A distributor of school science kits wants a six-legged walking robot that pupils of ten and over build themselves and run on sunlight alone. Teachers use it to show how light becomes motion and how turning becomes walking, so the moving parts must stay in view. It walks in direct sun on dry, level playground or floor, and stops when shaded. Older pupils should be able to change how it walks and see the effect.

The distributor orders once a year for its catalogue. The kit must stay the same for several years, so that lost pieces can be replaced from stock. Pupils have cross-head screwdrivers and small spanners; nobody solders or uses wet glue in class. Some schools will add the SS12F15 slide switch they already stock, so it needs a place. Finished robots stand in a compartment tray between lessons. Children will press on them and pick them up by whatever sticks out.

The maker is a toy and teaching-aid firm with plastics, sheet, metal and packing departments. It also buys from suppliers of castings, springs, turned parts, electronics, motors, printed card, textiles and fasteners.

| Item | Target or limit |
|---|---|
| Volume | 10,000 kits a year |
| Supply | solar only, 2 V and 0.6 W in full sun |
| Size, standing with the legs set for storage | 170 × 115 × 105 mm at most |
| Mass | 200 g at most |
| Speed in full sun, level hard ground | 0.8 m/min or more |
| Hand push on any outer edge | 15 N without breaking |
| Ways of walking | two, chosen during the build |
| Optional switch | SS12F15: opening 4 × 8 mm, M2 screws 15 mm apart |
| Safety | EN 71-1, age 10 and over |

The designer's answer:

**1. What 0.6 W has to lift**

The robot should weigh about 167 g, or 1.6 N. The hardest moment is when the middle feet carry all of it. With a crank throw of 8 mm, lifting alone takes about 1.6 N × 8 mm = 13 mN m. With friction I estimate 17 mN m, still to be tested. The other load case is a child's hand: 15 N on any edge, nine times the weight. Near a corner, nearly all of it can rest on one foot: about 17 N with the weight.

**2. One motor for six legs**

A motor for each side would allow steering, which nobody asked for. A second motor and gearbox add about 45 g, giving 212 g against the 200 g limit. So one motor turns one cross shaft, with a crank at each end.

**3. Three legs from one crank pin**

Giving each leg its own crank would need more shafts and gears on each side, and every added mesh loses about a tenth of the torque it passes. Instead, one pin works all three legs of a side:

- The middle leg sits directly on the pin, 35 mm below its top. A 40 mm guide link steadies the top.
- The front and rear legs rock on fixed hips, each pulled by a 50 mm coupler.

The middle foot moves about 32 mm fore and aft between the crank's front and rear positions.

The shaft ends have two flats, so each crank fits in two positions half a turn apart. With the cranks in step, both sides move alike and the robot rocks from rear to front. Half a turn apart, it walks on alternating tripods. That gives the two ways of walking.

**4. Stacking links within 115 mm**

From the body outward on the left, the inner faces stand at 28.7 mm (guide link), 32.0 mm (middle leg), 39.2 mm (front coupler) and 42.45 mm (rear coupler). The front leg shares the middle leg's layer, and their tops pass by 1.3 mm. Putting the front coupler directly on the middle leg would save width, but it would strike the screw head at that leg's top. A 4.5 mm spacer carries it 2.6 mm clear.

On the right, the rear leg runs outside its coupler, so its bracket stands one hole further out and has only one screw. Total width is 95 mm over the strips and 103 mm over the screws.

**5. Turning 2,850 rpm into 30**

The motor is a size 300 solar type, taken at 0.4 mN m and 2,850 rpm on 2 V and 0.1 A. A worm would reduce the speed in one step, but at about 40% efficiency it gives 0.4 × 94 × 0.4 = 15 mN m, less than I need. Four toothed stages at 90% each do better:

- Ratio: 28/10 × 33/9 × 30/12 × 33/9 = 94.1.
- Torque: 0.4 × 94.1 × 0.9⁴ = 25 mN m running. It is 93 mN m stalled, where the panel's 0.3 A sets the limit.
- Speed: 2,850 / 94.1 = 30 rpm.

The motor lies lengthwise and a crown gear turns the drive across the body. The later gears share two shafts 10.45 mm apart. The last wheel carries 93 / 8.25 = 11 N at its teeth, so its face is 4.2 mm wide where the idler wheel has 1.6 mm. Nylon gears always meet acetal ones, because unlike plastics wear less on each other.

Stalled, the crank pin pushes with 93 / 8 = 12 N square to its crank, and harder along a link that is near its dead centre. That can pinch a child's finger. A slipping clutch between the last wheel and the shaft must limit the cranks' torque to about 35 mN m, twice what I estimate for walking. That leaves 35 / 8 = 4 N at the pin, and the safety test must show that no closing gap hurts a finger. The clutch's friction faces and spring are still to be worked out, in the 4.45 mm of width that the last wheel fills.

**6. Getting the panel above the legs**

The panel is 82 × 70 mm. A panel narrow enough to lie between the links, 57 mm, would need 101 mm of length for the same area and would cover the screws that pupils need. So it stands on a 43 mm post. Its underside is 49 mm above the plate's underside, and the highest leg tops reach about 43 mm.

A post cut from the same 3 mm sheet as the plate would be flat and need no mould. But 10 N on the panel's front edge gives 10 N × 49.5 mm over a net section of 10.1 × 3 mm, or 33 MPa, beside the corners of a nut slot, and I expect it to crack there. So the post is a hollow polycarbonate moulding, which costs a mould and about 2 g. Two M3 screws from below hold its foot, and a ribbed head of 40 × 30 mm carries the panel on a foam pad. A push of 15 N on the front edge gives 15 × 49.5 = 743 N mm:

- Post: 743 / 430 mm³ = 1.7 MPa just above the foot, and about twice that for a push on a corner. Polycarbonate bears about 60 MPa.
- Plate: 743 / 84 mm³ = 9 MPa over its full width. If only the 12.5 mm in front of the foot carried it, that would be 40 MPa. Acrylic bears about 70 MPa, but a screw hole can double the stress beside it, so the load's true spread must be worked out.
- Pad: up to 0.23 MPa of pull, for a push on a corner. I expect foam tape to hold about twice as much for a moment.

All three must still be tested with 15 N on every panel edge. The instructions say to lift the robot by its plate, but children won't always do so.

**7. A plate that shows the works**

The chassis is clear acrylic, 122 × 56 × 3 mm, over a clear polycarbonate gearbox. It carries six brackets and has the opening and holes for the optional switch.

**8. Leads among moving links**

The panel feeds the motor through a two-pole plug, with no battery, driver or switch, so the robot should stop when shaded. Reversing the leads would reverse the walk, but the plug fits only one way round. A slot between the case halves grips the motor leads to keep a pull off the solder; its hold is still to be tested. The plug hangs free, about 3.5 mm clear of the links, and nothing ties it there. It can swing into them, so a tie through one of the plate's spare holes must be added.

**Making 10,000 a year**

- Plate: laser cut from acrylic. It is a flat outline and needs no mould.
- Post: moulded in clear polycarbonate, with 1.5 mm walls and 1° of draft. It is open at the head, so the mould needs no slides.
- Legs, links, brackets and cranks: moulded in blue ABS. Rear legs and couplers are one moulding, six to a kit. The strips have a 2.6 mm web, low rims and 1° of draft.
- Case: two moulded polycarbonate halves with 1.2 mm walls, parted upright along the middle, square to both gear shafts, so that the gears drop in from one side.
- Gears: moulded, module 0.5.
- Output shaft: turned from free-cutting steel, knurled and grooved, with milled flats, then nickel plated.
- Foam pad: die cut.
- Bought: motor, panel, connector, lay shaft, clip, eyelets, sleeve, spacers, washers, screws and nuts. Supply of the same motor and panel for several years must be agreed, or a stock laid in.

**Building it**

1. At the works, solder the leads, stand both shafts in the right case half, add gears and motor, and close the case.
2. The pupil screws the gearbox under the plate.
3. Put the pin screw and its nut in each crank, then push both cranks on against each other, before any strip covers them. Crush ribs hold each with about 40 N, an estimate to be tested.
4. Hang the front legs and guide links on their brackets, and screw these to the plate.
5. Stack the middle leg, spacer and front coupler on each crank pin.
6. Join each rear leg to its coupler on the bench, where a driver reaches the inner screw head, then fit the pair.
7. During steps 4 to 6, while each screw head can still be held, run the pivot's plain nut down and back it off half a turn, for 0.25 mm of play. A thread patch keeps it there. At the hips the plain nuts are tightened instead.
8. Drop two nuts into the post and settle them in their pockets with the blunt end of a pencil. Screw the post on from below, and hold each nut down with the pencil until its screw has caught. Add the pad and panel, and plug in.

For service, every link comes off with a screwdriver and spanner.

**Check against the brief**

| Target | Verdict |
|---|---|
| 10,000 a year | to be worked out; 28 mouldings a kit make 280,000 a year, and cavities and machine hours aren't set |
| 2 V, 0.6 W, solar only | met by the panel's rating |
| 170 × 115 × 105 mm | met with the cranks in step: 150 × 103 × 93 mm with both near the top. Half a turn apart they can't both stand there, so that build needs its own storage position and height worked out |
| 200 g | to be weighed; the estimate is 167 g |
| 0.8 m/min | to be tested; 32 mm × 30 rpm suggests about 1 m/min |
| 15 N on any edge | to be tested; by the sums the post bears it at the panel's edges, but the plate's sum lacks its holes, and the pad's hold is an estimate. The legs, the brackets and, without the clutch, the gears must be worked out for 17 N on one foot: a middle foot can load the crank with 17 × 8 = 136 mN m, above the 93 of a stall |
| Two ways of walking | to be tested; the cranks fit in both positions |
| Optional switch | met as to its place: a 4 × 8 mm opening and M2 holes 15 mm apart; no leads for it are provided, and nobody solders in class, so the distributor must be asked how it will be connected |
| EN 71-1 | **missed** until the clutch is worked out, because stalled links can pinch a finger; the rest is to be tested. Guide screws of 12 mm would stand 4 mm past their nuts, so they are 10 mm long. No exposed tip stands out more than about 3 mm, and all screws are ordered with tips smooth and free of burrs |

Other weak spots:

- With the cranks in step, the body rears about 13°, an estimate. The walking test must show that it doesn't fall.
- The rear legs can float about 3 mm along their hip screws.
- A crank pin nut left too loose uses up part of the couplers' clearance.

The model that follows has no clutch yet. That holds up its release: the links can hurt a child.

design.py (build123d, millimetres) builds the pieces and their assembly, and ends with product, the parts list, where each made piece names the folder of its shop programs. Its other words: bodies: what moves as one, the first standing still; joins: how the copies of a body hold; joints: a tree, each at 0 in the pose drawn; loops: pins that close a linkage; couples: gears, screws, belts and cables; cables: drawn only; order: each copy with the way it comes from, and how far; show: about six seconds of the product at work; yearly: how many are made in a year; spec: the ratings, loads, sizes and flows of such a product; drives: what moves each axis; balances: it walks, flies, swims or balances; tolerances: datums, sizes and fits that matter, by piece. Part 1 of 2:

FILE: design.py
"""Solar six-legged walker: one gearmotor and two cranks rock six legs made of perforated strips."""

import math

from build123d import *

# Sizes are in the plate's frame: origin in the middle of its underside, the motor toward -y, the left side toward +x.

LEFT, RIGHT = 1, -1
SIDES = (LEFT, RIGHT)
PLAY = 0.2  # between members that turn on one another
DRAFT = 1
FINE_DRAFT = 0.6  # on seats, ribs and long cores
LEAD_IN = 0.3

# Fasteners: JIS B 1111 pan heads (across, high) and ISO 4032 nuts (across flats, high)
PITCH = {2: 0.4, 2.5: 0.45, 3: 0.5}
HEAD = {2: (3.5, 1.3), 2.5: (4.5, 1.7), 3: (5.5, 2)}
NUT = {2: (4, 1.6), 2.5: (5, 2), 3: (5.5, 2.4)}
HOLE = {2: 2.3, 2.5: 2.8, 3: 3.2}
SCREWS = {"Fixing screw": (3, 10), "Short pivot screw": (3, 10), "Long pivot screw": (3, 14),
          "Rear hip screw": (3, 20), "Crank pin screw": (3, 22), "Gearbox screw": (2.5, 35), "Stand screw": (3, 10)}
NUT_H = NUT[3][1]
LOCK_NUT_H = 4  # ISO 10511 M3
END_PLAY = PITCH[3] / 2  # of a whole pivot: its nut is run down to the strips, then backed off half a turn
STRIP_GAP, PIN_GAP = 0.1, END_PLAY / 5  # its share between two strips, and at each of the five faces on a crank pin
SPACER_D, HIP_SPACER_T, WASHER_T = 7, 2, 0.5  # nylon
# The front couplers stand off the legs, to pass 2.6 over the middle top screws; the wide spacer keeps their lean there under 2
PIN_SPACER_D, PIN_SPACER_T, TOP_SPACER_T = 10, 4.5, 3.5

# Strips: stations count from the hole at the full end
STRIP_W, STRIP_T, WEB_T, RIM_W, RIM_R = 13.4, 3.2, 2.6, 1, 0.3
FULL_END, FOOT_END, CUT_END = 6, 5, 4  # the tops of the middle and front legs pass each other by 1.3
WIDE_PITCH, CLOSE_PITCH = 10, 5
SLOT = (30, 40)
MARKS, MARK_D, MARK_OFF, MARK_DEPTH = (5, 15, 35, 55, 75), 3, 3.7, 0.2  # ejector marks
FRONT_LEG, FRONT_ARM = 80, 50  # top hole to the last hole, and to the hip
SHORT_STRIP, REAR_ARM = 50, 20  # couplers and rear legs are one moulding
MIDDLE_LEG, MIDDLE_ARM = 60, 35  # top hole to the last hole, and to the crank pin
GUIDE = 40

# Plate and brackets
SHEET = 3
PLATE_W, PLATE_L, PLATE_R = 56, 122, 5
HIP_Y, GUIDE_Y, HIP_DROP = 54.5, 31.5, 6.5
INNER_X, BRACKET_PITCH = 11.5, 8
OUTER_X = INNER_X + BRACKET_PITCH
BRACKET_X = 28.6  # outer face
BRACKET_L, BRACKET_H, BRACKET_W, BRACKET_T = 20, 14, 14, 2.6
BRACKET_RIM, BRACKET_RECESS, BRACKET_FILLET = 1.2, 0.3, 0.6
SPARE_HOLES, SPARE_D = ((-18, -44.5), (18, -44.5), (-24, -28)), 3
SWITCH_AT, SWITCH_WINDOW, SWITCH_HOLES = (-21, -7), (4, 8), 15  # a spare seat, with the sizes of an SS12F15 slide switch

# Stand and panel
POST_Y, POST_W, POST_L, POST_R, POST_H = 38, 14, 22, 3, 43  # outside, at the head; 15 N on the panel's front edge puts 1.7 MPa on the narrower foot
POST_WALL, POST_FLOOR, POST_SEAT, POST_SCREWS = 1.5, 3, 1.6, 10  # the seat is what the pockets leave of the floor under the nuts
POST_RIBS, POST_RIB_H = 14, 8  # under the head
TOP_W, TOP_L, TOP_R = 40, 30, 1
PAD_W, PAD_L, PAD_T = 38, 28, 3
TOP_Z = SHEET + POST_H
PANEL_Y, PANEL_Z = 29.5, TOP_Z + PAD_T
PANEL_W, PANEL_L, PANEL_T, RESIN_R = 70, 82, 2.5, 1.4
CELLS, CELL_W, CELL_L, CELL_PITCH, CELL_T, BAND = 4, 12.4, 78, 15.5, 0.3, 3.2
SOLDER_X, SOLDER_D, SOLDER_T = 10, 5, 0.1  # over the foam pad, which covers the joints and holds the leads

# Motor, size 300
MOTOR_Y, MOTOR_D, MOTOR_L, MOTOR_CAP = -21, 24.4, 12.3, 2.5
MOTOR_BOSS_D, MOTOR_BOSS_H, MOTOR_SHAFT_D, MOTOR_SHAFT_L = 6, 1.2, 2, 11  # the shaft's end is knurled
BLOCK_W, BLOCK_H, BLOCK_L, BLOCK_AT = 7, 3, 1.6, 9.6  # terminal block on the end cap
TAG_X, TAG_W, TAG_L, TAG_T = 2, 1.6, 3.6, 0.4
MOTOR_RPM, MOTOR_NM, MOTOR_PEAK_NM = 2850, 0.0004, 0.0015  # estimates, at 2 V and 0.1 A; the panel's 0.3 A sets the peak

# Gears as (teeth, profile shift), 94.1 : 1 in all
MODULE, PRESSURE_ANGLE, BACKLASH, ADDENDUM, DEDENDUM = 0.5, math.radians(20), 0.1, 0.95, 1.2
MOTOR_PINION, CROWN_TEETH = (10, 0.3), 28
LAY_PINION, BIG_WHEEL = (9, 0.4), (33, -0.4)
IDLER_PINION, LAY_WHEEL = (12, 0.3), (30, -0.3)
CROWN_RATIO = CROWN_TEETH / MOTOR_PINION[0]
BIG_RATIO = BIG_WHEEL[0] / LAY_PINION[0]
LAY_RATIO = LAY_WHEEL[0] / IDLER_PINION[0]
RATIO = CROWN_RATIO * BIG_RATIO * LAY_RATIO * BIG_RATIO
EFFICIENCY = 0.9**4
WHEEL_T, ROOT_R, GEAR_GAP = 1.6, 0.12, 0.15
OUTPUT_WHEEL_T, OUTPUT_WEB_T, OUTPUT_RIM_D = 4.2, 1.8, 12
DRAWN_IN = 0.05  # the shafts stand this much closer, because the load pushes the gears apart by their bores' play
RUNNING_FIT, SLIP_FIT, LIGHT_FIT, PRESS_FIT = 0.15, 0.1, 0.02, 0.06
PINION_L, PINION_FLOOR = 6, 1
PINION_Y = MOTOR_Y + MOTOR_SHAFT_L + PINION_FLOOR
CROWN_X, CROWN_T, CROWN_IN, CROWN_OUT, CROWN_TOOTH_H = 4.6, 1.3, 6.8, 7.9, 1.15
CROWN_GAP = 0.05  # the mesh presses the crown gear against its boss
CROWN_L, IDLER_L, LAY_GEAR_L, OUTPUT_GEAR_L, OUTPUT_HUB_D = 8, 7, 6.8, 4.45, 5.6
IDLER_X = 1.25
LAY_GEAR_X = CROWN_X - CROWN_L - GEAR_GAP
OUTPUT_GEAR_X = IDLER_X - IDLER_L - GEAR_GAP
CLIP_D, CLIP_T, CLIP_MOUTH, GROOVE_D, GROOVE_W = 6, 0.6, 1.94, 2.3, 0.65  # DIN 6799 2.3: the shoulder that the output gear is pressed against
CLIP_RECESS_D = 7.6

# Gearbox case, parted on x = 0
CASE_FRONT, CASE_REAR, CASE_SIZE, WALL = -46.5, 21.5, 27, 1.2
CASE_HALF, CASE_CORNER, CASE_EDGE = CASE_SIZE / 2, 3.2, 2.5
AXIS_Z, SHAFT_Y = -CASE_HALF, 6.5
LAY_Y = SHAFT_Y - MODULE * (LAY_PINION[0] + BIG_WHEEL[0]) / 2 + DRAWN_IN
MOUTH_D = 11
EAR_W, EAR_T = 9, 1.5
MOUNT_X, MOUNT_Y, MOUNT_BOSS = 9.5, -16, 5.2
RIB_T, SEAT_Y, REAR_RIB_OPENING = 1, -26, 19
POST_D, POST_OFF, POST_CORE = 4.8, 9.8, 2.4
PEGS = ((-42.8, -POST_OFF), (-11.6, POST_OFF), (17.8, POST_OFF))  # along and above the motor's axis
CASE_SCREWS = ((-11, -POST_OFF), (17.8, -POST_OFF))
CORNER_POSTS = {LEFT: (PEGS[0], PEGS[2], CASE_SCREWS[1]), RIGHT: (PEGS[0], PEGS[2])}  # joined to the end walls over their full width
PEG_D, PEG_L, PEG_SOCKET = 2, 2.5, 2.9
CASE_SCREW_D, CASE_SCREW_L, PILOT_D, PILOT_L = 2.2, 9.5, 1.9, 8.5
SCREW_POST_D, COUNTERBORE_D, SCREW_SEAT = 6.6, 4.5, 2  # the heads lie deep in the right half
GRIP_Y, GRIP_Z, GRIP_W, GRIP_H = -42, 4.5, 0.9, 2.6  # a slot between the halves pinches the motor's leads
LAY_SHAFT_D, LAY_SHAFT_L, LAY_BOSS_D, LAY_LEAD_IN = 2, 26, 4.6, 0.6
LAY_SEAT = 14  # the lay shaft stands on the floor of a close bore in the right half, whose boss is longer for it
LAY_SHAFT_OVER = 0.5  # an ISO 2338 pin may be this much over its length; the left bore has room for it
LAY_FACE = {LEFT: CROWN_X + CROWN_GAP, RIGHT: LAY_GEAR_L - LAY_GEAR_X + GEAR_GAP}
EYELET_D, EYELET_L, EYELET_RIM, EYELET_RIM_T, EYELET_BORE = 4, 3, 5.5, 0.4, 3.05
EYELET_X, COLLAR_D, COLLAR_H = 10.9, 6, 0.5  # the eyelets' rims lie inside, and take the gears' end thrust
SLEEVE_D, SLEEVE_L = 4, 9

# Output shaft and cranks
SHAFT_D, SHAFT_L, SHAFT_CHAMFER = 3, 61, 0.3
END_D, END_L, FLATS = 2.8, 6.5, 2
THROW, CRANK_R, CRANK_T, CRANK_HUB_D = 8, 5, 2.8, 6.5
CRANK_POCKET = 1.4  # the pin's nut stands 1 proud, and keeps the middle leg and its rims off the crank
CRANK_FIT = 0.05  # the bore slips on, and four crush ribs hold it with about 40 N
CRUSH_W, CRUSH_L, CRUSH_ANGLE = 0.3, 3, 25
CRUSH_D, CRUSH_BAND = 2.7, 0.035  # between the ribs' crests; one core pin forms ribs and bore, and both are held to plus or minus the band
CRANK_ANGLE = 7  # behind the top; both cranks stand in step, and the double flat also takes one half a turn on

# Plug and socket, JST RCY
SOCKET, SOCKET_STEP, PLUG, PLUG_OUT = (6.8, 4, 18), (6.2, 9), (5.4, 2.7, 13.5), 4.5
POLE_PITCH, POLE_D, CONTACT_SUNK = 2.5, 1.7, 1.2
POLE_MOUTH, PLUG_LIP, LIP_L = (1.9, 2), 0.3, 0.6
FIELD, FIELD_AT, FIELD_DEPTH = (5, 3.5), 2.5, 0.1  # a sunk field on the socket's outer face
PLUG_AT, PLUG_TURN = (43, -28, -13), (-42, -32, 85)  # it hangs free on its leads; drawn at rest 3.5 ahead of the links' sweep
PANEL_LEAD_D, MOTOR_LEAD_D = 1.4, 1.1

# Layers across the body: each strip's inner face, and the faces that its rims point to (1 outward, -1 inward)
GUIDE_X = BRACKET_X + STRIP_GAP
MIDDLE_X = GUIDE_X + STRIP_T + STRIP_GAP
CRANK_NUT_X = MIDDLE_X - PIN_GAP  # outer face
CRANK_X = CRANK_NUT_X - NUT_H + CRANK_POCKET  # outer face
FRONT_X = BRACKET_X - BRACKET_RECESS + NUT_H + HIP_SPACER_T + PLAY - (STRIP_T - WEB_T)
COUPLER_X = {s: MIDDLE_X + thick + PIN_SPACER_T + 2 * PIN_GAP for s, thick in ((LEFT, WEB_T), (RIGHT, STRIP_T))}
REAR_X = {s: COUPLER_X[s] + STRIP_T + PIN_GAP for s in SIDES}
LAYER = STRIP_T + STRIP_GAP
LAYERS = {
    "guide": {LEFT: (GUIDE_X, 1), RIGHT: (GUIDE_X, -1)},
    "middle leg": {LEFT: (MIDDLE_X, 1), RIGHT: (MIDDLE_X, -1)},
    "front leg": {s: (FRONT_X, -1) for s in SIDES},
    "front coupler": {s: (COUPLER_X[s], 1) for s in SIDES},
    "rear coupler": {s: (REAR_X[s], 1) for s in SIDES},
    "rear leg": {s: (REAR_X[s] - s * LAYER, -s) for s in SIDES},
}
REAR_SHIFT = {LEFT: 0, RIGHT: BRACKET_PITCH}  # the right rear leg runs outside its coupler, so its bracket stands one hole out, on one screw


def inner(link, side):
    """The face of a strip's web that looks toward the body."""
    x, rims = LAYERS[link][side]
    return x + (STRIP_T - WEB_T) * (rims < 0)


def outer(link, side):
    return inner(link, side) + WEB_T


# The linkage, in (y, z)
A, D, F, H = Vector(SHAFT_Y, AXIS_Z), Vector(GUIDE_Y, -HIP_DROP), Vector(-HIP_Y, -HIP_DROP), Vector(HIP_Y, -HIP_DROP)


def apex(p, from_p, q, from_q):
    """The upper point at these distances from p and q."""
    span, way = (q - p).length, (q - p).normalized()
    along = (from_p**2 - from_q**2 + span**2) / (2 * span)
    return p + way * along + Vector(-way.Y, way.X) * math.sqrt(from_p**2 - along**2)


def pins(turn):
    """Crank pin and the tops of the middle, front and rear legs, after the crank has turned so far."""
    b = A + Vector(0, THROW).rotate(Axis.Z, turn - CRANK_ANGLE)
    return b, apex(b, MIDDLE_ARM, D, GUIDE), apex(F, FRONT_ARM, b, SHORT_STRIP), apex(b, SHORT_STRIP, H, REAR_ARM)


B, C, E, G = pins(0)


def heading(p, q):
    return math.degrees(math.atan2(q.Y - p.Y, q.X - p.X))


def swing(pivot, top):
    """The range of a rocker over one turn of the crank."""
    angles = [heading(pivot, pins(turn)[top]) - heading(pivot, pins(0)[top]) for turn in range(0, 360, 2)]
    return [math.floor(min(angles)), math.ceil(max(angles))]


def toe(top, hip, length, corner):
    way = (hip - top).normalized()
    return top + way * length + Vector(-way.Y, way.X) * (corner * STRIP_W / 2)


# It stands on the corners of its front and rear feet, a little nose down
FRONT_TOE = toe(E, F, FRONT_LEG + FOOT_END, 1)
NOSE_DOWN = -min(heading(FRONT_TOE, toe(G, H, SHORT_STRIP + CUT_END, corner)) for corner in (1, -1))
STANCE = Pos(0, 0, -FRONT_TOE.rotate(Axis.Z, NOSE_DOWN).Y) * Rot(NOSE_DOWN, 0, 0)

ON_BASE = (Align.CENTER, Align.CENTER, Align.MIN)
UNDER_BASE = (Align.CENTER, Align.CENTER, Align.MAX)


# ---------------------------------------------------------------- strips, brackets and cranks

def strip(last, end, pitch):
    """A strip along x, flat face on z = 0 and rims up. Those with the wide pitch have a slot."""
    length = FULL_END + last + end
    slotted = pitch == WIDE_PITCH
    channel = STRIP_W - 2 * RIM_W
    with BuildPart() as part:
        with BuildSketch():
            with Locations((length / 2 - FULL_END, 0)):
                Rectangle(length, STRIP_W)
        extrude(amount=STRIP_T, taper=DRAFT)
        with Locations((last / 2, 0, WEB_T)):
            Box(2 * length, channel, STRIP_T, align=ON_BASE, mode=Mode.SUBTRACT)
        fillet(part.edges().filter_by(Axis.X).group_by(Axis.Z)[-1], RIM_R)
        with BuildSketch():
            with Locations([(x, 0) for x in range(0, last + 1, pitch) if not (slotted and x in SLOT)]):
                Circle(HOLE[3] / 2)
            if slotted:
                with Locations((sum(SLOT) / 2, 0)):
                    SlotCenterToCenter(SLOT[1] - SLOT[0], HOLE[3])
        extrude(amount=STRIP_T, mode=Mode.SUBTRACT)
        with Locations([(x, s * MARK_OFF, WEB_T) for x in MARKS if x < last for s in SIDES]):
            Cylinder(MARK_D / 2, MARK_DEPTH, align=UNDER_BASE, mode=Mode.SUBTRACT)
    return part.part


def make_front_leg():
    return strip(FRONT_LEG, FOOT_END, WIDE_PITCH)


def make_short_strip():
    return strip(SHORT_STRIP, CUT_END, WIDE_PITCH)


def make_middle_leg():
    return strip(MIDDLE_LEG, FOOT_END, CLOSE_PITCH)


def make_guide_link():
    return strip(GUIDE, CUT_END, CLOSE_PITCH)


def make_bracket():
    """The long arm lies under z = 0 and points to -x; the short arm hangs with its outer face on x = 0."""
    slope = math.tan(math.radians(FINE_DRAFT))
    root = (-BRACKET_T - (HIP_DROP - BRACKET_T) * slope, -BRACKET_T)
    with BuildPart() as part:
        with BuildSketch(Plane.XZ) as profile:
            Polygon((0, 0), (-BRACKET_L, 0), (-BRACKET_L, -BRACKET_T), root,
                    (-BRACKET_T + (BRACKET_H - HIP_DROP) * slope, -BRACKET_H), (0, -BRACKET_H), align=None)
            fillet(profile.vertices().sort_by_distance((root[0], root[1], 0))[0], BRACKET_FILLET)
        extrude(amount=BRACKET_W, both=True)
        with BuildSketch():
            Rectangle(3 * BRACKET_L, BRACKET_W)
        extrude(amount=-BRACKET_H, taper=FINE_DRAFT, mode=Mode.INTERSECT)
        with BuildSketch(Plane.YZ):
            with Locations((0, -BRACKET_H / 2)):
                RectangleRounded(BRACKET_W - 2 * BRACKET_RIM, BRACKET_H - 2 * BRACKET_RIM, BRACKET_FILLET)
        extrude(amount=-BRACKET_RECESS, mode=Mode.SUBTRACT)
        with Locations(Plane.YZ * Pos(0, -HIP_DROP)):
            Hole(HOLE[3] / 2, 2 * BRACKET_T)
        with Locations((INNER_X - BRACKET_X, 0), (OUTER_X - BRACKET_X, 0)):
            Hole(HOLE[3] / 2, 2 * BRACKET_T)
    return part.part


CRANK_L = CRANK_X - (SHAFT_L / 2 - END_L)


def make_crank():
    """Outer face on z = 0, pin toward +x. The shaft's flats drive it and its shoulders stop it; it goes on and off by hand."""
    with BuildPart() as part:
        with BuildSketch():
            with Locations((THROW / 2, 0)):
                SlotCenterToCenter(THROW, 2 * CRANK_R)
        extrude(amount=CRANK_T, taper=DRAFT)
        with BuildSketch(Plane.XY.offset(CRANK_T)):
            Circle(CRANK_HUB_D / 2)
        extrude(amount=CRANK_L - CRANK_T, taper=DRAFT)
        with BuildSketch():
            Circle((END_D + CRANK_FIT) / 2)
            Rectangle(2 * SHAFT_D, FLATS + CRANK_FIT, mode=Mode.INTERSECT)
        extrude(amount=CRANK_L, mode=Mode.SUBTRACT)
        chamfer(part.faces().sort_by(Axis.Z)[-1].inner_wires()[0].edges().filter_by(GeomType.LINE), LEAD_IN / 2)
        with BuildSketch():
            for way in SIDES:
                Rectangle(SHAFT_D, CRUSH_W, rotation=way * CRUSH_ANGLE)
            Circle(CRUSH_D / 2, mode=Mode.SUBTRACT)
        extrude(amount=CRUSH_L)
        with BuildSketch():
            with Locations((THROW, 0)):
                RegularPolygon((NUT[3][0] + PLAY) / 2, 6, major_radius=False)  # holds the pin's nut
        extrude(amount=CRANK_POCKET, mode=Mode.SUBTRACT)
        with Locations((THROW, 0, CRANK_T)):
            Hole(HOLE[3] / 2)
    return part.part


# ---------------------------------------------------------------- plate and stand

BRACKET_HOLES = [(s * x, y) for y in (-HIP_Y, GUIDE_Y, HIP_Y) for s in SIDES for x in (INNER_X, OUTER_X)]
NOSE_HOLE = (0, -HIP_Y)
POST_HOLES = [(0, POST_Y + s * POST_SCREWS / 2) for s in SIDES]


def make_plate():
    with BuildPart() as part:
        with BuildSketch():
            RectangleRounded(PLATE_W, PLATE_L, PLATE_R)
            with Locations(*BRACKET_HOLES, NOSE_HOLE, *POST_HOLES):
                Circle(HOLE[3] / 2, mode=Mode.SUBTRACT)
            with Locations([(s * MOUNT_X, MOUNT_Y) for s in SIDES]):
                Circle(HOLE[2.5] / 2, mode=Mode.SUBTRACT)
            with Locations(*SPARE_HOLES):
                Circle(SPARE_D / 2, mode=Mode.SUBTRACT)
            with Locations(SWITCH_AT):
                Rectangle(*SWITCH_WINDOW, mode=Mode.SUBTRACT)
                with GridLocations(0, SWITCH_HOLES, 1, 2):
                    Circle(HOLE[2] / 2, mode=Mode.SUBTRACT)
        extrude(amount=SHEET)
    return part.part


def make_post():
    """Stands on its head, which is open. The floor of its foot has pockets that keep two nuts from turning."""
    with BuildPart() as part:
        with BuildSketch():
            RectangleRounded(POST_W, POST_L, POST_R)
        extrude(amount=POST_H, taper=DRAFT)
        with BuildSketch():
            RectangleRounded(TOP_W, TOP_L, TOP_R)
        extrude(amount=POST_WALL, taper=DRAFT)
        with BuildSketch():
            with GridLocations(0, POST_RIBS, 1, 2):
                Rectangle(PAD_W, WALL)
        extrude(amount=POST_RIB_H, taper=DRAFT)
        with BuildSketch():
            RectangleRounded(POST_W - 2 * POST_WALL, POST_L - 2 * POST_WALL, POST_R - POST_WALL)
        extrude(amount=POST_H - POST_FLOOR, taper=DRAFT, mode=Mode.SUBTRACT)
        with BuildSketch():
            with GridLocations(0, POST_SCREWS, 1, 2):
                RegularPolygon((NUT[3][0] + PLAY) / 2, 6, major_radius=False)
        extrude(amount=POST_H - POST_SEAT, mode=Mode.SUBTRACT)
        with BuildSketch():
            with GridLocations(0, POST_SCREWS, 1, 2):
                Circle(HOLE[3] / 2)
        extrude(amount=2 * POST_H, mode=Mode.SUBTRACT)
    return part.part


def make_foam_pad():
    """Adhesive on both faces; it closes the post over its nuts."""
    with BuildPart() as part:
        with BuildSketch():
            RectangleRounded(PAD_W, PAD_L, TOP_R)
        extrude(amount=PAD_T)
    return part.part


# ---------------------------------------------------------------- gears

def polar(r, angle):
    return r * math.cos(angle), r * math.sin(angle)


def half_tooth(gear, r):
    """Half the angle that an involute tooth takes at radius r."""
    teeth, shift = gear
    base = MODULE * teeth / 2 * math.cos(PRESSURE_ANGLE)
    roll = math.acos(min(base / r, 1))
    at_pitch = (math.pi / 2 + 2 * shift * math.tan(PRESSURE_ANGLE) - BACKLASH / MODULE / 2) / teeth
    return at_pitch + math.tan(PRESSURE_ANGLE) - PRESSURE_ANGLE - (math.tan(roll) - roll)


def spur(gear, turned=0):
    """The outline of a spur gear, with a tooth on +x unless it is turned by part of a pitch."""
    teeth, shift = gear
    pitch_r = MODULE * teeth / 2
    root, tip = pitch_r - MODULE * (DEDENDUM - shift), pitch_r + MODULE * (ADDENDUM + shift)
    start = max(root, pitch_r * math.cos(PRESSURE_ANGLE))
    flank = [(r, half_tooth(gear, r)) for r in (start, (start + tip) / 2, tip)]
    with BuildSketch() as tooth:
        with BuildLine():
            for way in (-1, 1):
                ThreePointArc(*[polar(r, way * half) for r, half in flank])
                Line((0, 0), polar(start, way * flank[0][1]))
            ThreePointArc(*[polar(tip, way * flank[-1][1]) for way in (-1, 0, 1)])
        make_face()
    with BuildSketch() as outline:
        Circle(root)
        with PolarLocations(0, teeth, start_angle=360 * turned / teeth):
            add(tooth.sketch)
        fillet([v for v in outline.vertices() if abs(math.hypot(v.X, v.Y) - root) < 1e-4], ROOT_R)
    return outline.sketch


def bore(part, d):
    """A through bore, with a lead-in at the flat face."""
    Hole(d / 2)
    chamfer(part.faces().sort_by(Axis.Z)[0].inner_wires()[0].edges(), LEAD_IN)


def make_motor_pinion():
    """Pressed on the knurl of the motor's shaft, until the shaft's end meets the floor of the bore."""
    with BuildPart() as part:
        extrude(spur(MOTOR_PINION), PINION_L)
        with Locations((0, 0, PINION_L)):
            Hole(MOTOR_SHAFT_D / 2 - LIGHT_FIT, PINION_L - PINION_FLOOR)
        chamfer(part.faces().sort_by(Axis.Z)[-1].inner_wires()[0].edges(), LEAD_IN)
    return part.part


def crown_tooth():
    """At each radius a face gear's tooth is the rack that rolls on the pinion there."""
    base = MODULE * MOTOR_PINION[0] / 2 * math.cos(PRESSURE_ANGLE)
    with BuildPart() as tooth:
        for r in (CROWN_IN, CROWN_OUT):
            rolling = r / CROWN_RATIO
            slope = math.tan(math.acos(base / rolling))
            half = math.pi * r / CROWN_TEETH - rolling * half_tooth(MOTOR_PINION, rolling) - BACKLASH * 0.7
            foot, top = (half + (CROWN_X - z - rolling) * slope for z in (CROWN_T, CROWN_T + CROWN_TOOTH_H))
            with BuildSketch(Plane.YZ.offset(r)):
                Polygon((-foot, CROWN_T), (foot, CROWN_T), (top, CROWN_T + CROWN_TOOTH_H), (-top, CROWN_T + CROWN_TOOTH_H), align=None)
        loft(ruled=True)
    return tooth.part


def make_crown_gear():
    tooth = crown_tooth()
    with BuildPart() as part:
        Cylinder(CROWN_OUT + BACKLASH, CROWN_T, align=ON_BASE)
        with PolarLocations(0, CROWN_TEETH):
            add(tooth)
        extrude(spur(LAY_PINION), CROWN_L)
        bore(part, LAY_SHAFT_D + RUNNING_FIT)
    return part.part


def make_idler_gear():
    """Runs free on the output shaft."""
    with BuildPart() as part:
        extrude(spur(BIG_WHEEL), WHEEL_T)
        extrude(spur(IDLER_PINION), IDLER_L)
        bore(part, SHAFT_D + RUNNING_FIT)
    return part.part


def make_lay_gear():
    with BuildPart() as part:
        extrude(spur(LAY_WHEEL, turned=0.5), WHEEL_T)
        extrude(spur(LAY_PINION), LAY_GEAR_L)
        bore(part, LAY_SHAFT_D + RUNNING_FIT)
    return part.part


def clip_recess():
    """In the output gear's flat face: the room for the clip, and the bore's lead-in."""
    with BuildPart() as recess:
        Cylinder(CLIP_RECESS_D / 2, CLIP_T, align=ON_BASE)
        with Locations((0, 0, CLIP_T)):
            Cone((SHAFT_D - PRESS_FIT) / 2 + LEAD_IN, (SHAFT_D - PRESS_FIT) / 2, LEAD_IN, align=ON_BASE)
    return recess.part


def make_output_gear():
    """Pressed on the knurl of the output shaft, against the clip."""
    recess = clip_recess()
    with BuildPart() as part:
        extrude(spur(BIG_WHEEL), OUTPUT_WHEEL_T)
        with BuildSketch(Plane.XY.offset(OUTPUT_WEB_T)):
            Circle(OUTPUT_RIM_D / 2)
        extrude(amount=OUTPUT_WHEEL_T, taper=-DRAFT, mode=Mode.SUBTRACT)
        with BuildSketch(Plane.XY.offset(OUTPUT_WEB_T)):
            Circle(OUTPUT_HUB_D / 2)
        extrude(amount=OUTPUT_GEAR_L - OUTPUT_WEB_T, taper=DRAFT)
        Hole((SHAFT_D - PRESS_FIT) / 2)
        add(recess, mode=Mode.SUBTRACT)
    return part.part


GROOVE_AT = -OUTPUT_GEAR_X  # along the shaft
KNURL = (GROOVE_AT + GROOVE_W + LEAD_IN, GROOVE_AT + OUTPUT_GEAR_L)  # under the output gear


def make_output_shaft():
    with BuildPart() as part:
        Cylinder(END_D / 2, SHAFT_L)
        chamfer(part.edges().filter_by(GeomType.CIRCLE), SHAFT_CHAMFER)
        Cylinder(SHAFT_D / 2, SHAFT_L - 2 * END_L)
        with Locations([(0, side * (FLATS + SHAFT_D) / 2, end * (SHAFT_L - END_L) / 2) for side in SIDES for end in SIDES]):
            Box(SHAFT_D, SHAFT_D, END_L, mode=Mode.SUBTRACT)
        with BuildSketch(Plane.XY.offset(GROOVE_AT)):
            Circle(SHAFT_D)
            Circle(GROOVE_D / 2, mode=Mode.SUBTRACT)
        extrude(amount=GROOVE_W, mode=Mode.SUBTRACT)
    return part.part


# ---------------------------------------------------------------- gearbox case
# A half lies open side down on z = 0, with x along the robot; y times the side points up.

def case_body(inset):
    """The outside of a half, or with an inset the room in it."""
    with BuildPart() as body:
        with BuildSketch():
            with Locations(((CASE_FRONT + CASE_REAR) / 2, 0)):
                RectangleRounded(CASE_REAR - CASE_FRONT - 2 * inset, CASE_SIZE - 2 * inset, CASE_CORNER - inset)
        extrude(amount=CASE_HALF - inset, taper=FINE_DRAFT)
        fillet(body.faces().sort_by(Axis.Z)[-1].edges(), CASE_EDGE - inset)
    return body.part


def case_fittings(side):
    """Ribs, posts and bosses, which grow toward the side wall for draft."""
    rear_rib = MOTOR_Y - MOTOR_L - 2 * PLAY - RIB_T / 2
    front_rib = MOTOR_Y + RIB_T / 2 + CASE_HALF * math.tan(math.radians(FINE_DRAFT))
    with BuildPart() as fittings:
        with BuildSketch():
            with Locations((front_rib, 0), (SEAT_Y, 0), (rear_rib, 0)):
                Rectangle(RIB_T, CASE_SIZE)
            with Locations((GRIP_Y, side * (GRIP_Z - GRIP_H + CASE_HALF / 2))):
                Rectangle(RIB_T, CASE_HALF)
            for places, d in ((PEGS, POST_D), (CASE_SCREWS, POST_D if side == LEFT else SCREW_POST_D)):
                with Locations([(y, side * (z + math.copysign(d / 2, z))) for y, z in places]):
                    SlotCenterToCenter(d, d, rotation=90)
            with Locations([(y + math.copysign(POST_D / 2, y), side * z) for y, z in CORNER_POSTS[side]]):
                SlotCenterToCenter(POST_D, POST_D)
        extrude(amount=CASE_HALF, taper=-FINE_DRAFT)
        if side == LEFT:
            y, z = CASE_SCREWS[0]
            with BuildSketch(Plane.XY.offset(MOUNT_X - MOUNT_BOSS / 2)):
                with Locations((y, z + POST_D / 2)):
                    Rectangle(y - MOUNT_Y, 2 * POST_D, align=(Align.MAX, Align.MAX))
            extrude(amount=MOUNT_BOSS, taper=-FINE_DRAFT)  # joins the front screw's post to the mounting boss
        for y, d in ((front_rib, MOTOR_BOSS_D + 0.1), (SEAT_Y, MOTOR_D - LIGHT_FIT), (rear_rib, REAR_RIB_OPENING)):
            with Locations(Plane.YZ.offset(y)):
                Cylinder(d / 2, 2 * RIB_T, mode=Mode.SUBTRACT)
        with BuildSketch(Plane.YZ.offset(rear_rib)):
            with Locations((side * (BLOCK_AT - BLOCK_H / 2 + PLAY), 0)):
                Trapezoid(2 * BLOCK_H + PLAY, BLOCK_W / 2 + PLAY / 2, 90 - DRAFT, align=(Align.CENTER, Align.MIN))
        extrude(amount=RIB_T, both=True, mode=Mode.SUBTRACT)  # the notch holds the motor's terminal block against turning
        with BuildSketch():
            with Locations((GRIP_Y, side * GRIP_Z)):
                Rectangle(2 * RIB_T, GRIP_H)
        extrude(amount=GRIP_W / 2, taper=3 * DRAFT, mode=Mode.SUBTRACT)
        with BuildSketch(Plane.XZ):
            with Locations((MOUNT_Y, MOUNT_X)):
                Circle(MOUNT_BOSS / 2)
                Trapezoid(MOUNT_BOSS + PLAY, CASE_HALF - MOUNT_X, 90 - 2 * DRAFT, rotation=180, align=(Align.CENTER, Align.MAX))
        extrude(amount=CASE_HALF, both=True)
        for y, d, face in ((LAY_Y, LAY_BOSS_D, LAY_FACE[side]), (SHAFT_Y, EYELET_D + 2 * WALL, EYELET_X)):
            with BuildSketch(Plane.XY.offset(face)):
                with Locations((y, 0)):
                    Circle(d / 2)
            extrude(amount=CASE_HALF - face, taper=-FINE_DRAFT)
        add(case_body(WALL / 2), mode=Mode.INTERSECT)
    return fittings.part


def case_cores(side):
    """What the outer half of the mould forms: the hollows of the posts."""
    hollows = {LEFT: ((PEGS, POST_CORE, PEG_SOCKET), (CASE_SCREWS, POST_CORE, PILOT_L)),
               RIGHT: ((PEGS, POST_CORE, WALL), (CASE_SCREWS, POST_CORE, 0), (CASE_SCREWS, COUNTERBORE_D, SCREW_SEAT))}
    with BuildPart() as cores:
        for places, d, floor in hollows[side]:
            with BuildSketch(Plane.XY.offset(floor)):
                with Locations([(y, side * z) for y, z in places]):
                    Circle(d / 2)
            extrude(amount=CASE_HALF - floor, taper=-FINE_DRAFT)
    return cores.part


def mount_core(way):
    """One of the two pins that form the bore of the screw through the plate."""
    with BuildPart() as core:
        with BuildSketch(Plane((MOUNT_Y, 0, MOUNT_X), z_dir=(0, way, 0))):
            Circle(HOLE[2.5] / 2 - 0.05)
        extrude(amount=CASE_HALF, taper=-FINE_DRAFT)
    return core.part


def eyelet_core():
    """The pin that forms the eyelet's seat, with its lead-in."""
    with BuildPart() as core:
        with Locations((SHAFT_Y, 0, EYELET_X)):
            Cylinder((EYELET_D - LIGHT_FIT) / 2, CASE_HALF + COLLAR_H - EYELET_X, align=ON_BASE)
            Cone(EYELET_D / 2 + LEAD_IN, EYELET_D / 2 - LEAD_IN, 2 * LEAD_IN, align=ON_BASE)
    return core.part


def lay_core(side):
    """The pin that forms a blind bore for the lay shaft. The right one holds it upright; the left one's wide lead-in finds it as the case shuts."""
    floor, fit, draft, lead_in = {LEFT: (LAY_SHAFT_L + LAY_SHAFT_OVER - LAY_SEAT + PLAY, SLIP_FIT / 2, FINE_DRAFT, LAY_LEAD_IN),
                                  RIGHT: (LAY_SEAT, LIGHT_FIT, 0, LEAD_IN)}[side]
    r = (LAY_SHAFT_D + fit) / 2
    mouth = r + (floor - LAY_FACE[side]) * math.tan(math.radians(draft))
    with BuildPart() as core:
        with BuildSketch(Plane.XZ * Pos(LAY_Y, 0)):
            Polygon((0, LAY_FACE[side]), (mouth + lead_in, LAY_FACE[side]), (mouth, LAY_FACE[side] + lead_in), (r, floor), (0, floor), align=None)
        revolve(axis=Axis((LAY_Y, 0, 0), (0, 0, 1)))
    return core.part


MOUNT_SEAT = MOUNT_X + MOUNT_BOSS / 2


def case_half(side):
    shell, room, fittings, cores = case_body(0), case_body(WALL), case_fittings(side), case_cores(side)
    pins_in_mould = [eyelet_core(), lay_core(side), mount_core(LEFT), mount_core(RIGHT)]
    ear_l = CASE_FRONT + CASE_CORNER + HIP_Y + EAR_W / 2
    with BuildPart() as part:
        add(shell)
        with BuildSketch():
            with Locations((CASE_FRONT + CASE_CORNER - ear_l / 2, side * (CASE_HALF - EAR_T / 2))):
                Rectangle(ear_l, EAR_T)
        extrude(amount=EAR_W / 2, taper=2 * FINE_DRAFT)
        with Locations([(MOUNT_Y, way * (CASE_HALF - WALL / 2), 0) for way in SIDES]):
            Box(MOUNT_BOSS, WALL, MOUNT_SEAT, align=ON_BASE)  # flat seats for the plate and the nut
        with Locations((SHAFT_Y, 0, CASE_HALF)):
            Cylinder(COLLAR_D / 2, COLLAR_H, align=ON_BASE)
        with BuildSketch(Plane.XY.offset(CASE_HALF)):
            with Locations((LAY_Y, 0)):
                Circle(LAY_BOSS_D / 2)
        extrude(amount=COLLAR_H if side == LEFT else LAY_SEAT + WALL - CASE_HALF, taper=DRAFT)
        add(room, mode=Mode.SUBTRACT)
        add(fittings)
        add([cores, *pins_in_mould], mode=Mode.SUBTRACT)
        with Locations(Plane.YZ.offset(CASE_FRONT)):
            Cylinder(MOUTH_D / 2, 4 * WALL, mode=Mode.SUBTRACT)
        with Locations(Plane.XZ * Pos(-HIP_Y, 0)):
            Cylinder(HOLE[3] / 2, 2 * CASE_SIZE, mode=Mode.SUBTRACT)
        pegs = [(y, side * z) for y, z in PEGS]
        if side == LEFT:
            with Locations(pegs):
                Cylinder((PEG_D + SLIP_FIT) / 2, PEG_SOCKET, align=ON_BASE, mode=Mode.SUBTRACT)
            with BuildSketch():
                with Locations([(y, side * z) for y, z in CASE_SCREWS]):
                    Circle(PILOT_D / 2)
            extrude(amount=PILOT_L, taper=FINE_DRAFT, mode=Mode.SUBTRACT)
        else:
            with Locations(pegs):
                Cylinder(PEG_D / 2, PEG_L, align=UNDER_BASE)
            chamfer(part.edges().group_by(Axis.Z)[0], LEAD_IN)
    return part.part


def make_left_case():
    return case_half(LEFT)


def make_right_case():
    return case_half(RIGHT)


# ---------------------------------------------------------------- bought parts

def make_motor():
    """Front face on z = 0, shaft toward +z."""
    with BuildPart() as part:
        Cylinder(MOTOR_D / 2, MOTOR_L - MOTOR_CAP, align=UNDER_BASE)
        fillet(part.faces().sort_by(Axis.Z)[-1].edges(), 0.9)
        Cylinder(MOTOR_D / 2 - 0.5, MOTOR_L, align=UNDER_BASE)
        Cylinder(MOTOR_BOSS_D / 2, MOTOR_BOSS_H, align=ON_BASE)
        with Locations((0, 0, -MOTOR_L)):
            Cylinder(MOTOR_BOSS_D / 2, MOTOR_BOSS_H, align=UNDER_BASE)
        with Locations((0, -BLOCK_AT, -MOTOR_L)):
            Box(BLOCK_W, BLOCK_H, BLOCK_L, align=UNDER_BASE)
            with GridLocations(2 * TAG_X, 0, 2, 1):
                Box(TAG_T, TAG_W, TAG_L, align=UNDER_BASE)
        with Locations((0, 0, -MOTOR_L)):
            Cylinder(MOTOR_SHAFT_D / 2 + 0.02, MOTOR_L + MOTOR_BOSS_H, align=ON_BASE, mode=Mode.SUBTRACT)
    return part.part


def make_motor_shaft():
    with BuildPart() as part:
        with Locations((0, 0, MOTOR_SHAFT_L)):
            Cylinder(MOTOR_SHAFT_D / 2, MOTOR_SHAFT_L + MOTOR_L - 0.1, align=UNDER_BASE)
        chamfer(part.edges().group_by(Axis.Z)[-1], 0.2)
    return part.part


def make_lay_shaft():
    with BuildPart() as part:
        Cylinder(LAY_SHAFT_D / 2, LAY_SHAFT_L, align=ON_BASE)
        chamfer(part.edges().filter_by(GeomType.CIRCLE), 0.2)
    return part.part


def make_eyelet():
    with BuildPart() as part:
        Cylinder(EYELET_D / 2, EYELET_L, align=UNDER_BASE)
        Cylinder(EYELET_RIM / 2, EYELET_RIM_T, align=ON_BASE)
        Hole(EYELET_BORE / 2)
    return part.part


def make_clip():
    with BuildPart() as part:
        Cylinder(CLIP_D / 2, CLIP_T, align=ON_BASE)
        Hole(GROOVE_D / 2)
        Box(CLIP_D, CLIP_MOUTH, CLIP_T, align=(Align.MIN, Align.CENTER, Align.MIN), mode=Mode.SUBTRACT)
    return part.part


def tube(d, length):
    with BuildPart() as part:
        Cylinder(d / 2, length, align=ON_BASE)
        Hole(HOLE[3] / 2)
    return part.part


def make_sleeve():
    return tube(SLEEVE_D, SLEEVE_L)


def make_hip_spacer():
    return tube(SPACER_D, HIP_SPACER_T)


def make_top_spacer():
    return tube(SPACER_D, TOP_SPACER_T)


def make_pin_spacer():
    return tube(PIN_SPACER_D, PIN_SPACER_T)


def make_washer():
    """The right middle leg has its rims inward: one washer fills its channel, and one follows its coupler out at the front leg's top."""
    return tube(SPACER_D, WASHER_T)


def pan_screw(d, length, head, point):
    """Bearing face on z = 0, shank toward -z, with a cross recess. point: its length, and the radius that it ends in."""
    across, high = head
    with BuildPart() as part:
        with BuildSketch(Plane.XZ):
            with BuildLine():
                Polyline((0.25 * across, high), (0, high), (0, -length), (point[1], -length), (d / 2, point[0] - length),
                         (d / 2, 0), (across / 2, 0), (across / 2, 0.35 * high))
                RadiusArc((across / 2, 0.35 * high), (0.25 * across, high), -0.3 * across)
            make_face()
        revolve(axis=Axis.Z)
        for plane in (Plane.XZ, Plane.YZ):
            with BuildSketch(plane):
                Polygon((-0.1 * across, 0.25 * high), (0.1 * across, 0.25 * high), (0.3 * across, high), (-0.3 * across, high), align=None)
            extrude(amount=0.06 * across, both=True, mode=Mode.SUBTRACT)
    return part.part


def make_screw(name):
    d, length = SCREWS[name]
    return pan_screw(d, length, HEAD[d], (0.12 * d, 0.38 * d))


def make_case_screw():
    return pan_screw(CASE_SCREW_D, CASE_SCREW_L, (4.2, 1.8), (1.8, 0.2))


def make_nut(d):
    flats, high = NUT[d]
    with BuildPart() as part:
        Cylinder(flats * 0.58, high, align=ON_BASE)
        chamfer(part.edges().filter_by(GeomType.CIRCLE), flats * 0.075)
        with BuildSketch():
            RegularPolygon(flats / 2, 6, major_radius=False)
        extrude(amount=high, mode=Mode.INTERSECT)
        Hole(d / 2)
    return part.part


def make_lock_nut():
    nut = make_nut(3)
    with BuildPart() as part:
        add(nut)
        with Locations((0, 0, NUT_H)):
            Cylinder(2.6, LOCK_NUT_H - NUT_H, align=ON_BASE)
        fillet(part.edges().group_by(Axis.Z)[-1], 0.5)
        Hole(1.5)
    return part.part


def cell_fields():
    """Four cells side by side; the band over their ribbons parts each into two fields."""
    with BuildSketch(Plane.XY.offset(PANEL_T)) as fields:
        with GridLocations(CELL_PITCH, 0, CELLS, 1):
            Rectangle(CELL_W, CELL_L)
        Rectangle(PANEL_W, BAND, mode=Mode.SUBTRACT)
    return fields.sketch


def make_panel():
    with BuildPart() as part:
        Box(PANEL_W, PANEL_L, PANEL_T, align=ON_BASE)
        fillet(part.edges().group_by(Axis.Z)[-1], RESIN_R)
        extrude(cell_fields(), -CELL_T, mode=Mode.SUBTRACT)
        with GridLocations(2 * SOLDER_X, 0, 2, 1):
            Cylinder(SOLDER_D / 2, SOLDER_T, align=ON_BASE, mode=Mode.SUBTRACT)
    return part.part


def make_panel_cells():
    with BuildPart() as part:
        extrude(cell_fields(), -CELL_T)
    return part.part


def make_panel_pads():
    with BuildPart() as part:
        with GridLocations(2 * SOLDER_X, 0, 2, 1):
            Cylinder(SOLDER_D / 2, SOLDER_T, align=ON_BASE)
    return part.part


PLUG_END = SOCKET[2] + PLUG_OUT


def plug_outline(gap):
    """The cut corner keys the plug."""
    with BuildSketch(Plane.XY.offset(PLUG_END - PLUG[2])) as outline:
        Rectangle(PLUG[0] + 2 * gap, PLUG[1] + 2 * gap)
        chamfer(outline.vertices().group_by(Axis.X)[-1].sort_by(Axis.Y)[-1], 0.5)
    return outline.sketch


def make_socket():
    """The motor's leads leave at z = 0."""
    with BuildPart() as part:
        Box(SOCKET_STEP[0], SOCKET[1], SOCKET_STEP[1], align=ON_BASE)
        with Locations((0, 0, SOCKET_STEP[1])):
            Box(SOCKET[0], SOCKET[1], SOCKET[2] - SOCKET_STEP[1], align=ON_BASE)
        extrude(plug_outline(0.05), PLUG[2], mode=Mode.SUBTRACT)
        with GridLocations(POLE_PITCH, 0, 2, 1):
            Hole(POLE_D / 2, PLUG_END)
            Box(*POLE_MOUTH, CONTACT_SUNK, align=ON_BASE, mode=Mode.SUBTRACT)
        with BuildSketch(Plane.XZ.offset(SOCKET[1] / 2)):
            with Locations((0, FIELD_AT)):
                Rectangle(*FIELD)
        extrude(amount=-FIELD_DEPTH, mode=Mode.SUBTRACT)
    return part.part


def make_plug():
    with BuildPart() as part:
        extrude(plug_outline(0), PLUG[2])
        with Locations((0, 0, PLUG_END)):
            Box(PLUG[0] + 2 * PLUG_LIP, PLUG[1] + 2 * PLUG_LIP, LIP_L, align=UNDER_BASE)
            with GridLocations(POLE_PITCH, 0, 2, 1):
                Hole(POLE_D / 2, PLUG_END)
                Box(*POLE_MOUTH, CONTACT_SUNK, align=UNDER_BASE, mode=Mode.SUBTRACT)
    return part.part


def make_contact():
    """Pin and spring socket of one pole, mated and drawn as one"""
    with BuildPart() as part:
        with Locations((0, 0, CONTACT_SUNK)):
            Cylinder(POLE_D / 2, PLUG_END - 2 * CONTACT_SUNK, align=ON_BASE)
    return part.part


# ---------------------------------------------------------------- places

X, Y, Z = Vector(1, 0, 0), Vector(0, 1, 0), Vector(0, 0, 1)


def at(origin, z_dir=Z, x_dir=X):
    return STANCE * Plane(origin, x_dir, z_dir).location


def across(pin, x, way, toward=None):
    """On a pin of the linkage at x, with z toward +x or -x."""
    x_dir = Y if toward is None else Vector(0, (toward - pin).X, (toward - pin).Y)
    return at((x, pin.X, pin.Y), X * way, x_dir)


def laid(link, side, first, toward):
    """A strip in its layer, with its first hole on one pin."""
    x, rims = LAYERS[link][side]
    return across(first, side * (x + STRIP_T * (rims < 0)), side * rims, toward)


def point(*p):
    return list((STANCE * Pos(*p)).position)


def direction(v):
    return list(Vector(v).rotate(Axis.X, NOSE_DOWN))

LAY = Vector(LAY_Y, AXIS_Z)
BRACKET_IN, BRACKET_SEAT = BRACKET_X - BRACKET_T, BRACKET_X - BRACKET_RECESS
BRACKETS = [(s, y, REAR_SHIFT[s] * (y == HIP_Y)) for y in (-HIP_Y, GUIDE_Y, HIP_Y) for s in SIDES]
FIXINGS = [(s * (x + shift), y) for s, y, shift in BRACKETS for x in (INNER_X, OUTER_X) if x + shift <= OUTER_X]
G_LINKS = {LEFT: ("rear leg", "rear coupler"), RIGHT: ("rear coupler", "rear leg")}  # inside, outside
MOTOR_PLACE = at((0, MOTOR_Y, AXIS_Z), Y)
PANEL_PLACE = at((0, PANEL_Y, PANEL_Z))
PLUG_PLACE = Pos(PLUG_AT) * Rot(PLUG_TURN)

if __name__ == "__main__":
    screw = {name: make_screw(name) for name in SCREWS}
    nut, lock_nut, washer, short_strip = make_nut(3), make_lock_nut(), make_washer(), make_short_strip()
    front_leg, middle_leg, guide_link, bracket, crank = make_front_leg(), make_middle_leg(), make_guide_link(), make_bracket(), make_crank()
    eyelet, case_screw, contact, gearbox_nut = make_eyelet(), make_case_screw(), make_contact(), make_nut(2.5)
    assembly = Compound(children=[
        at((0, 0, 0)) * make_plate(),  # Plate-1
        *[at((s * (BRACKET_X + shift), y, 0), Z, X * s) * bracket for s, y, shift in BRACKETS],  # Bracket
        *[at((x, y, SHEET)) * screw["Fixing screw"] for x, y in [*FIXINGS, NOSE_HOLE]],  # Fixing screw
        *[at((x, y, -BRACKET_T), -Z, Y) * nut for x, y in FIXINGS],  # Fixing nut
        at((*NOSE_HOLE, -EAR_T), -Z, Y) * nut,  # Fixing nut

        at((0, 0, AXIS_Z), X, Y) * make_left_case(),  # Left case-1
        at((0, 0, AXIS_Z), -X, Y) * make_right_case(),  # Right case-1
        *[at((-SCREW_SEAT, y, AXIS_Z + z), -X, Y) * case_screw for y, z in CASE_SCREWS],  # Case screw
        *[at((s * MOUNT_X, MOUNT_Y, SHEET)) * screw["Gearbox screw"] for s in SIDES],  # Gearbox screw
        *[at((s * MOUNT_X, MOUNT_Y, -CASE_SIZE), -Z, Y) * gearbox_nut for s in SIDES],  # Gearbox nut
        *[across(A, s * EYELET_X, -s) * eyelet for s in SIDES],  # Bearing eyelet
        MOTOR_PLACE * make_motor(),  # Motor-1
        MOTOR_PLACE * make_motor_shaft(),  # Motor shaft-1
        at((0, PINION_Y, AXIS_Z), -Y, Z) * make_motor_pinion(),  # Motor pinion-1
        across(LAY, -LAY_SEAT, 1) * make_lay_shaft(),  # Lay shaft-1
        across(LAY, CROWN_X, -1) * make_crown_gear(),  # Crown gear-1
        across(A, IDLER_X, -1) * make_idler_gear(),  # Idler gear-1
        across(LAY, LAY_GEAR_X, -1) * make_lay_gear(),  # Lay gear-1
        across(A, OUTPUT_GEAR_X, -1) * make_output_gear(),  # Output gear-1
        across(A, IDLER_X + GEAR_GAP, 1) * make_sleeve(),  # Spacer sleeve-1
        across(A, 0, -1, B) * make_output_shaft(),  # Output shaft-1
        across(A, -GROOVE_AT, -1) * make_clip(),  # Gear clip-1

        *[across(A, s * CRANK_X, -s, B) * crank for s in SIDES],  # Crank
        *[laid("guide", s, D, C) * guide_link for s in SIDES],  # Guide link
        *[laid("middle leg", s, C, B) * middle_leg for s in SIDES],  # Middle leg
        *[laid("front leg", s, E, F) * front_leg for s in SIDES],  # Front leg
        *[laid("rear leg", s, G, H) * short_strip for s in SIDES],  # Rear leg
        *[laid("front coupler", s, B, E) * short_strip for s in SIDES],  # Front coupler
        *[laid("rear coupler", s, B, G) * short_strip for s in SIDES],  # Rear coupler

        *[across(B, s * (CRANK_X - CRANK_T), -s) * screw["Crank pin screw"] for s in SIDES],  # Crank pin screw
        *[across(B, s * (CRANK_X - CRANK_POCKET), s, A) * nut for s in SIDES],  # Crank nut
        across(B, -CRANK_NUT_X - PIN_GAP, RIGHT) * washer,  # Crank pin washer-1
        *[across(B, s * (outer("middle leg", s) + PIN_GAP), s) * make_pin_spacer() for s in SIDES],  # Crank pin spacer
        *[across(B, s * (outer("rear coupler", s) + PIN_GAP), s, G) * nut for s in SIDES],  # Crank pin nut
        *[across(C, s * outer("middle leg", s), s) * screw["Short pivot screw"] for s in SIDES],  # Middle top screw
        *[across(C, s * (inner("guide", s) - END_PLAY + STRIP_GAP), -s, B) * nut for s in SIDES],  # Middle top nut
        *[across(D, s * BRACKET_IN, -s) * screw["Short pivot screw"] for s in SIDES],  # Guide screw
        *[across(D, s * (outer("guide", s) + END_PLAY - STRIP_GAP), s, C) * nut for s in SIDES],  # Guide nut
        *[across(E, s * outer("front coupler", s), s) * screw["Long pivot screw"] for s in SIDES],  # Front top screw
        *[across(E, s * COUPLER_X[s], -s) * make_top_spacer() for s in SIDES],  # Front top spacer
        across(E, TOP_SPACER_T - COUPLER_X[RIGHT], LEFT) * washer,  # Front top washer-1
        *[across(E, s * (inner("front leg", s) - END_PLAY + PLAY), -s, F) * nut for s in SIDES],  # Front top nut
        *[across(F, s * BRACKET_IN, -s) * screw["Long pivot screw"] for s in SIDES],  # Front hip screw
        *[across(F, s * BRACKET_SEAT, s) * nut for s in SIDES],  # Front hip nut
        *[across(F, s * (BRACKET_SEAT + NUT_H), s) * make_hip_spacer() for s in SIDES],  # Front hip spacer
        *[across(F, s * (outer("front leg", s) + END_PLAY - PLAY), s) * lock_nut for s in SIDES],  # Front hip lock nut
        *[across(G, s * inner(G_LINKS[s][0], s), -s) * screw["Short pivot screw"] for s in SIDES],  # Rear top screw
        *[across(G, s * (outer(G_LINKS[s][1], s) + END_PLAY - STRIP_GAP), s, B) * nut for s in SIDES],  # Rear top nut
        *[across(H, s * (outer("rear leg", s) + PLAY), s) * screw["Rear hip screw"] for s in SIDES],  # Rear hip screw
        *[across(H, s * (BRACKET_SEAT + REAR_SHIFT[s]), s) * nut for s in SIDES],  # Rear hip nut
        across(H, BRACKET_IN, -1) * nut,  # Rear hip nut
        across(H, -BRACKET_IN - REAR_SHIFT[RIGHT], 1) * lock_nut,  # Rear hip lock nut-1

        at((0, POST_Y, TOP_Z), -Z) * make_post(),  # Post-1
        *[at((x, y, 0), -Z) * screw["Stand screw"] for x, y in POST_HOLES],  # Stand screw
        *[at((x, y, SHEET + POST_SEAT)) * nut for x, y in POST_HOLES],  # Stand nut
        at((0, POST_Y, TOP_Z)) * make_foam_pad(),  # Foam pad-1
        PANEL_PLACE * make_panel(),  # Solar panel-1
        PANEL_PLACE * make_panel_cells(),  # Solar cells-1
        PANEL_PLACE * make_panel_pads(),  # Solar panel pads-1
        STANCE * PLUG_PLACE * make_socket(),  # Socket-1
        STANCE * PLUG_PLACE * make_plug(),  # Plug-1
        *[STANCE * PLUG_PLACE * Pos(s * POLE_PITCH / 2, 0) * contact for s in SIDES],  # Plug contact
    ])


# ---------------------------------------------------------------- the product

def lead(d, colour, start, way_out, between, end, way_in):
    """A lead through these points, each with the direction from its one neighbour to the other."""
    points = [Vector(p) for p in (start, *between, end)]
    ways = [way_out, *[(b - a).normalized() + (c - b).normalized() for a, b, c in zip(points, points[1:], points[2:])], way_in]
    return {"d": d, "finish": f"{colour} plastic", "through": [["frame", point(p), direction(Vector(w).normalized())] for p, w in zip(points, ways)]}


def pole(sign, z):
    return (PLUG_PLACE * Pos(sign * POLE_PITCH / 2, 0, z)).position


def in_grip(level):
    return 0, GRIP_Y, AXIS_Z + GRIP_Z + level * GRIP_H / 4


DOWN_PLUG = (pole(0, 0) - pole(0, 1)).normalized()
TAG_Y = MOTOR_Y - MOTOR_L - TAG_L
SIDE_NAME = {LEFT: "left", RIGHT: "right"}
NUMBER = {LEFT: 1, RIGHT: 2}


def put(copies, way, travel):
    return {"put": copies.split(", ") if isinstance(copies, str) else copies, "from": direction(way), "travel": travel}


def group(name, *steps):
    return {"group": name, "steps": [{"put": [steps[0]]}, *steps[1:]]}


def each(name, count):
    return [f"{name}-{k + 1}" for k in range(count)]


def hinge(name, on, pin, x, **more):
    return {"name": name, "type": "hinge", "on": on, "moves": name, "at": point(x, pin.X, pin.Y), "axis": [1, 0, 0], **more}


def side_bodies(s):
    # The screws at the legs' tops and the guide's pivot turn freely in both members; each is listed with one of them
    n, side = NUMBER[s], SIDE_NAME[s]
    bodies = {link: [f"{link.capitalize()}-{n}"] for link in LAYERS if link != "guide"} | {"guide": [f"Guide link-{n}"]}
    for link, pivot in (("middle leg", "Middle top"), ("front coupler", "Front top"), (G_LINKS[s][0], "Rear top")):
        bodies[link] += [f"{pivot} screw-{n}", f"{pivot} nut-{n}"]
    bodies["front coupler"] += [f"Front top spacer-{n}", *["Front top washer-1"] * (s == RIGHT)]
    return {f"{side} {link}": copies for link, copies in bodies.items()}


def side_joints(s):
    # No joint has a stop: the ranges are what one turn of the crank gives. A rear leg floats on its bare hip screw; its coupler keeps it within about 3 of its layer, clear of all else.
    rockers = (("guide", D, 1), ("front leg", F, 2), ("rear leg", H, 3))
    return [*[hinge(f"{SIDE_NAME[s]} {link}", "frame", pivot, s * inner(link, s), range=swing(pivot, top)) for link, pivot, top in rockers],
            *[hinge(f"{SIDE_NAME[s]} {link}", "crank", B, s * inner(link, s)) for link in ("middle leg", "front coupler", "rear coupler")]]


def side_loops(s):
    pairs = (("middle leg", "guide", C), ("front coupler", "front leg", E), ("rear coupler", "rear leg", G))
    return [{"between": [f"{SIDE_NAME[s]} {a}", f"{SIDE_NAME[s]} {b}"], "at": point(s * inner(a, s), pin.X, pin.Y), "axis": [1, 0, 0]} for a, b, pin in pairs]


def screwed_on(side, y):
    """The screws and nuts of one bracket, or of the gearbox's ear, which go in while it is still held."""
    numbers = [k + 1 for k, hole in enumerate([*FIXINGS, NOSE_HOLE]) if hole[1] == y and (hole[0] > 0) - (hole[0] < 0) == side]
    return [put([f"Fixing screw-{k}" for k in numbers], Z, 15), put([f"Fixing nut-{k}" for k in numbers], -Z, 15)]


def crank_steps(s):
    n, name, out = NUMBER[s], f"{SIDE_NAME[s]} crank", X * s
    return [group(name, f"Crank-{n}", put(f"Crank nut-{n}", out, 10), put(f"Crank pin screw-{n}", -out, 25)), put([f"@{name}"], out, 20)]


def bracket_steps(s):
    """Front leg and guide link are hung on their brackets before these go under the plate."""
    n, side, out = NUMBER[s], SIDE_NAME[s], X * s
    return [group(f"{side} front hip", f"Bracket-{n}", put(f"Front hip screw-{n}", -out, 20), put(f"Front hip nut-{n}", out, 15),
                  put(f"Front hip spacer-{n}", out, 15), put(f"Front leg-{n}", out, 15), put(f"Front hip lock nut-{n}", out, 10)),
            put([f"@{side} front hip"], out, 30), *screwed_on(s, -HIP_Y),
            group(f"{side} guide", f"Bracket-{n + 2}", put(f"Guide screw-{n}", -out, 20), put(f"Guide link-{n}", out, 15), put(f"Guide nut-{n}", out, 12)),
            put([f"@{side} guide"], out, 40), *screwed_on(s, GUIDE_Y)]


def leg_steps(s):
    """The middle leg and the front coupler, from the crank outward."""
    n, side, out = NUMBER[s], SIDE_NAME[s], X * s
    pin_washer, top_washer = ([put("Crank pin washer-1", out, 20)], [put("Front top washer-1", -out, 12)]) if s == RIGHT else ([], [])
    return [*pin_washer, put(f"Middle leg-{n}", out, 22), put(f"Middle top screw-{n}", out, 15), put(f"Middle top nut-{n}", -out, 8),
            group(f"{side} front coupler", f"Front coupler-{n}", put(f"Front top screw-{n}", out, 18), put(f"Front top spacer-{n}", -out, 14), *top_washer),
            put(f"Crank pin spacer-{n}", out, 18), put([f"@{side} front coupler"], out, 20), put(f"Front top nut-{n}", -out, 8)]
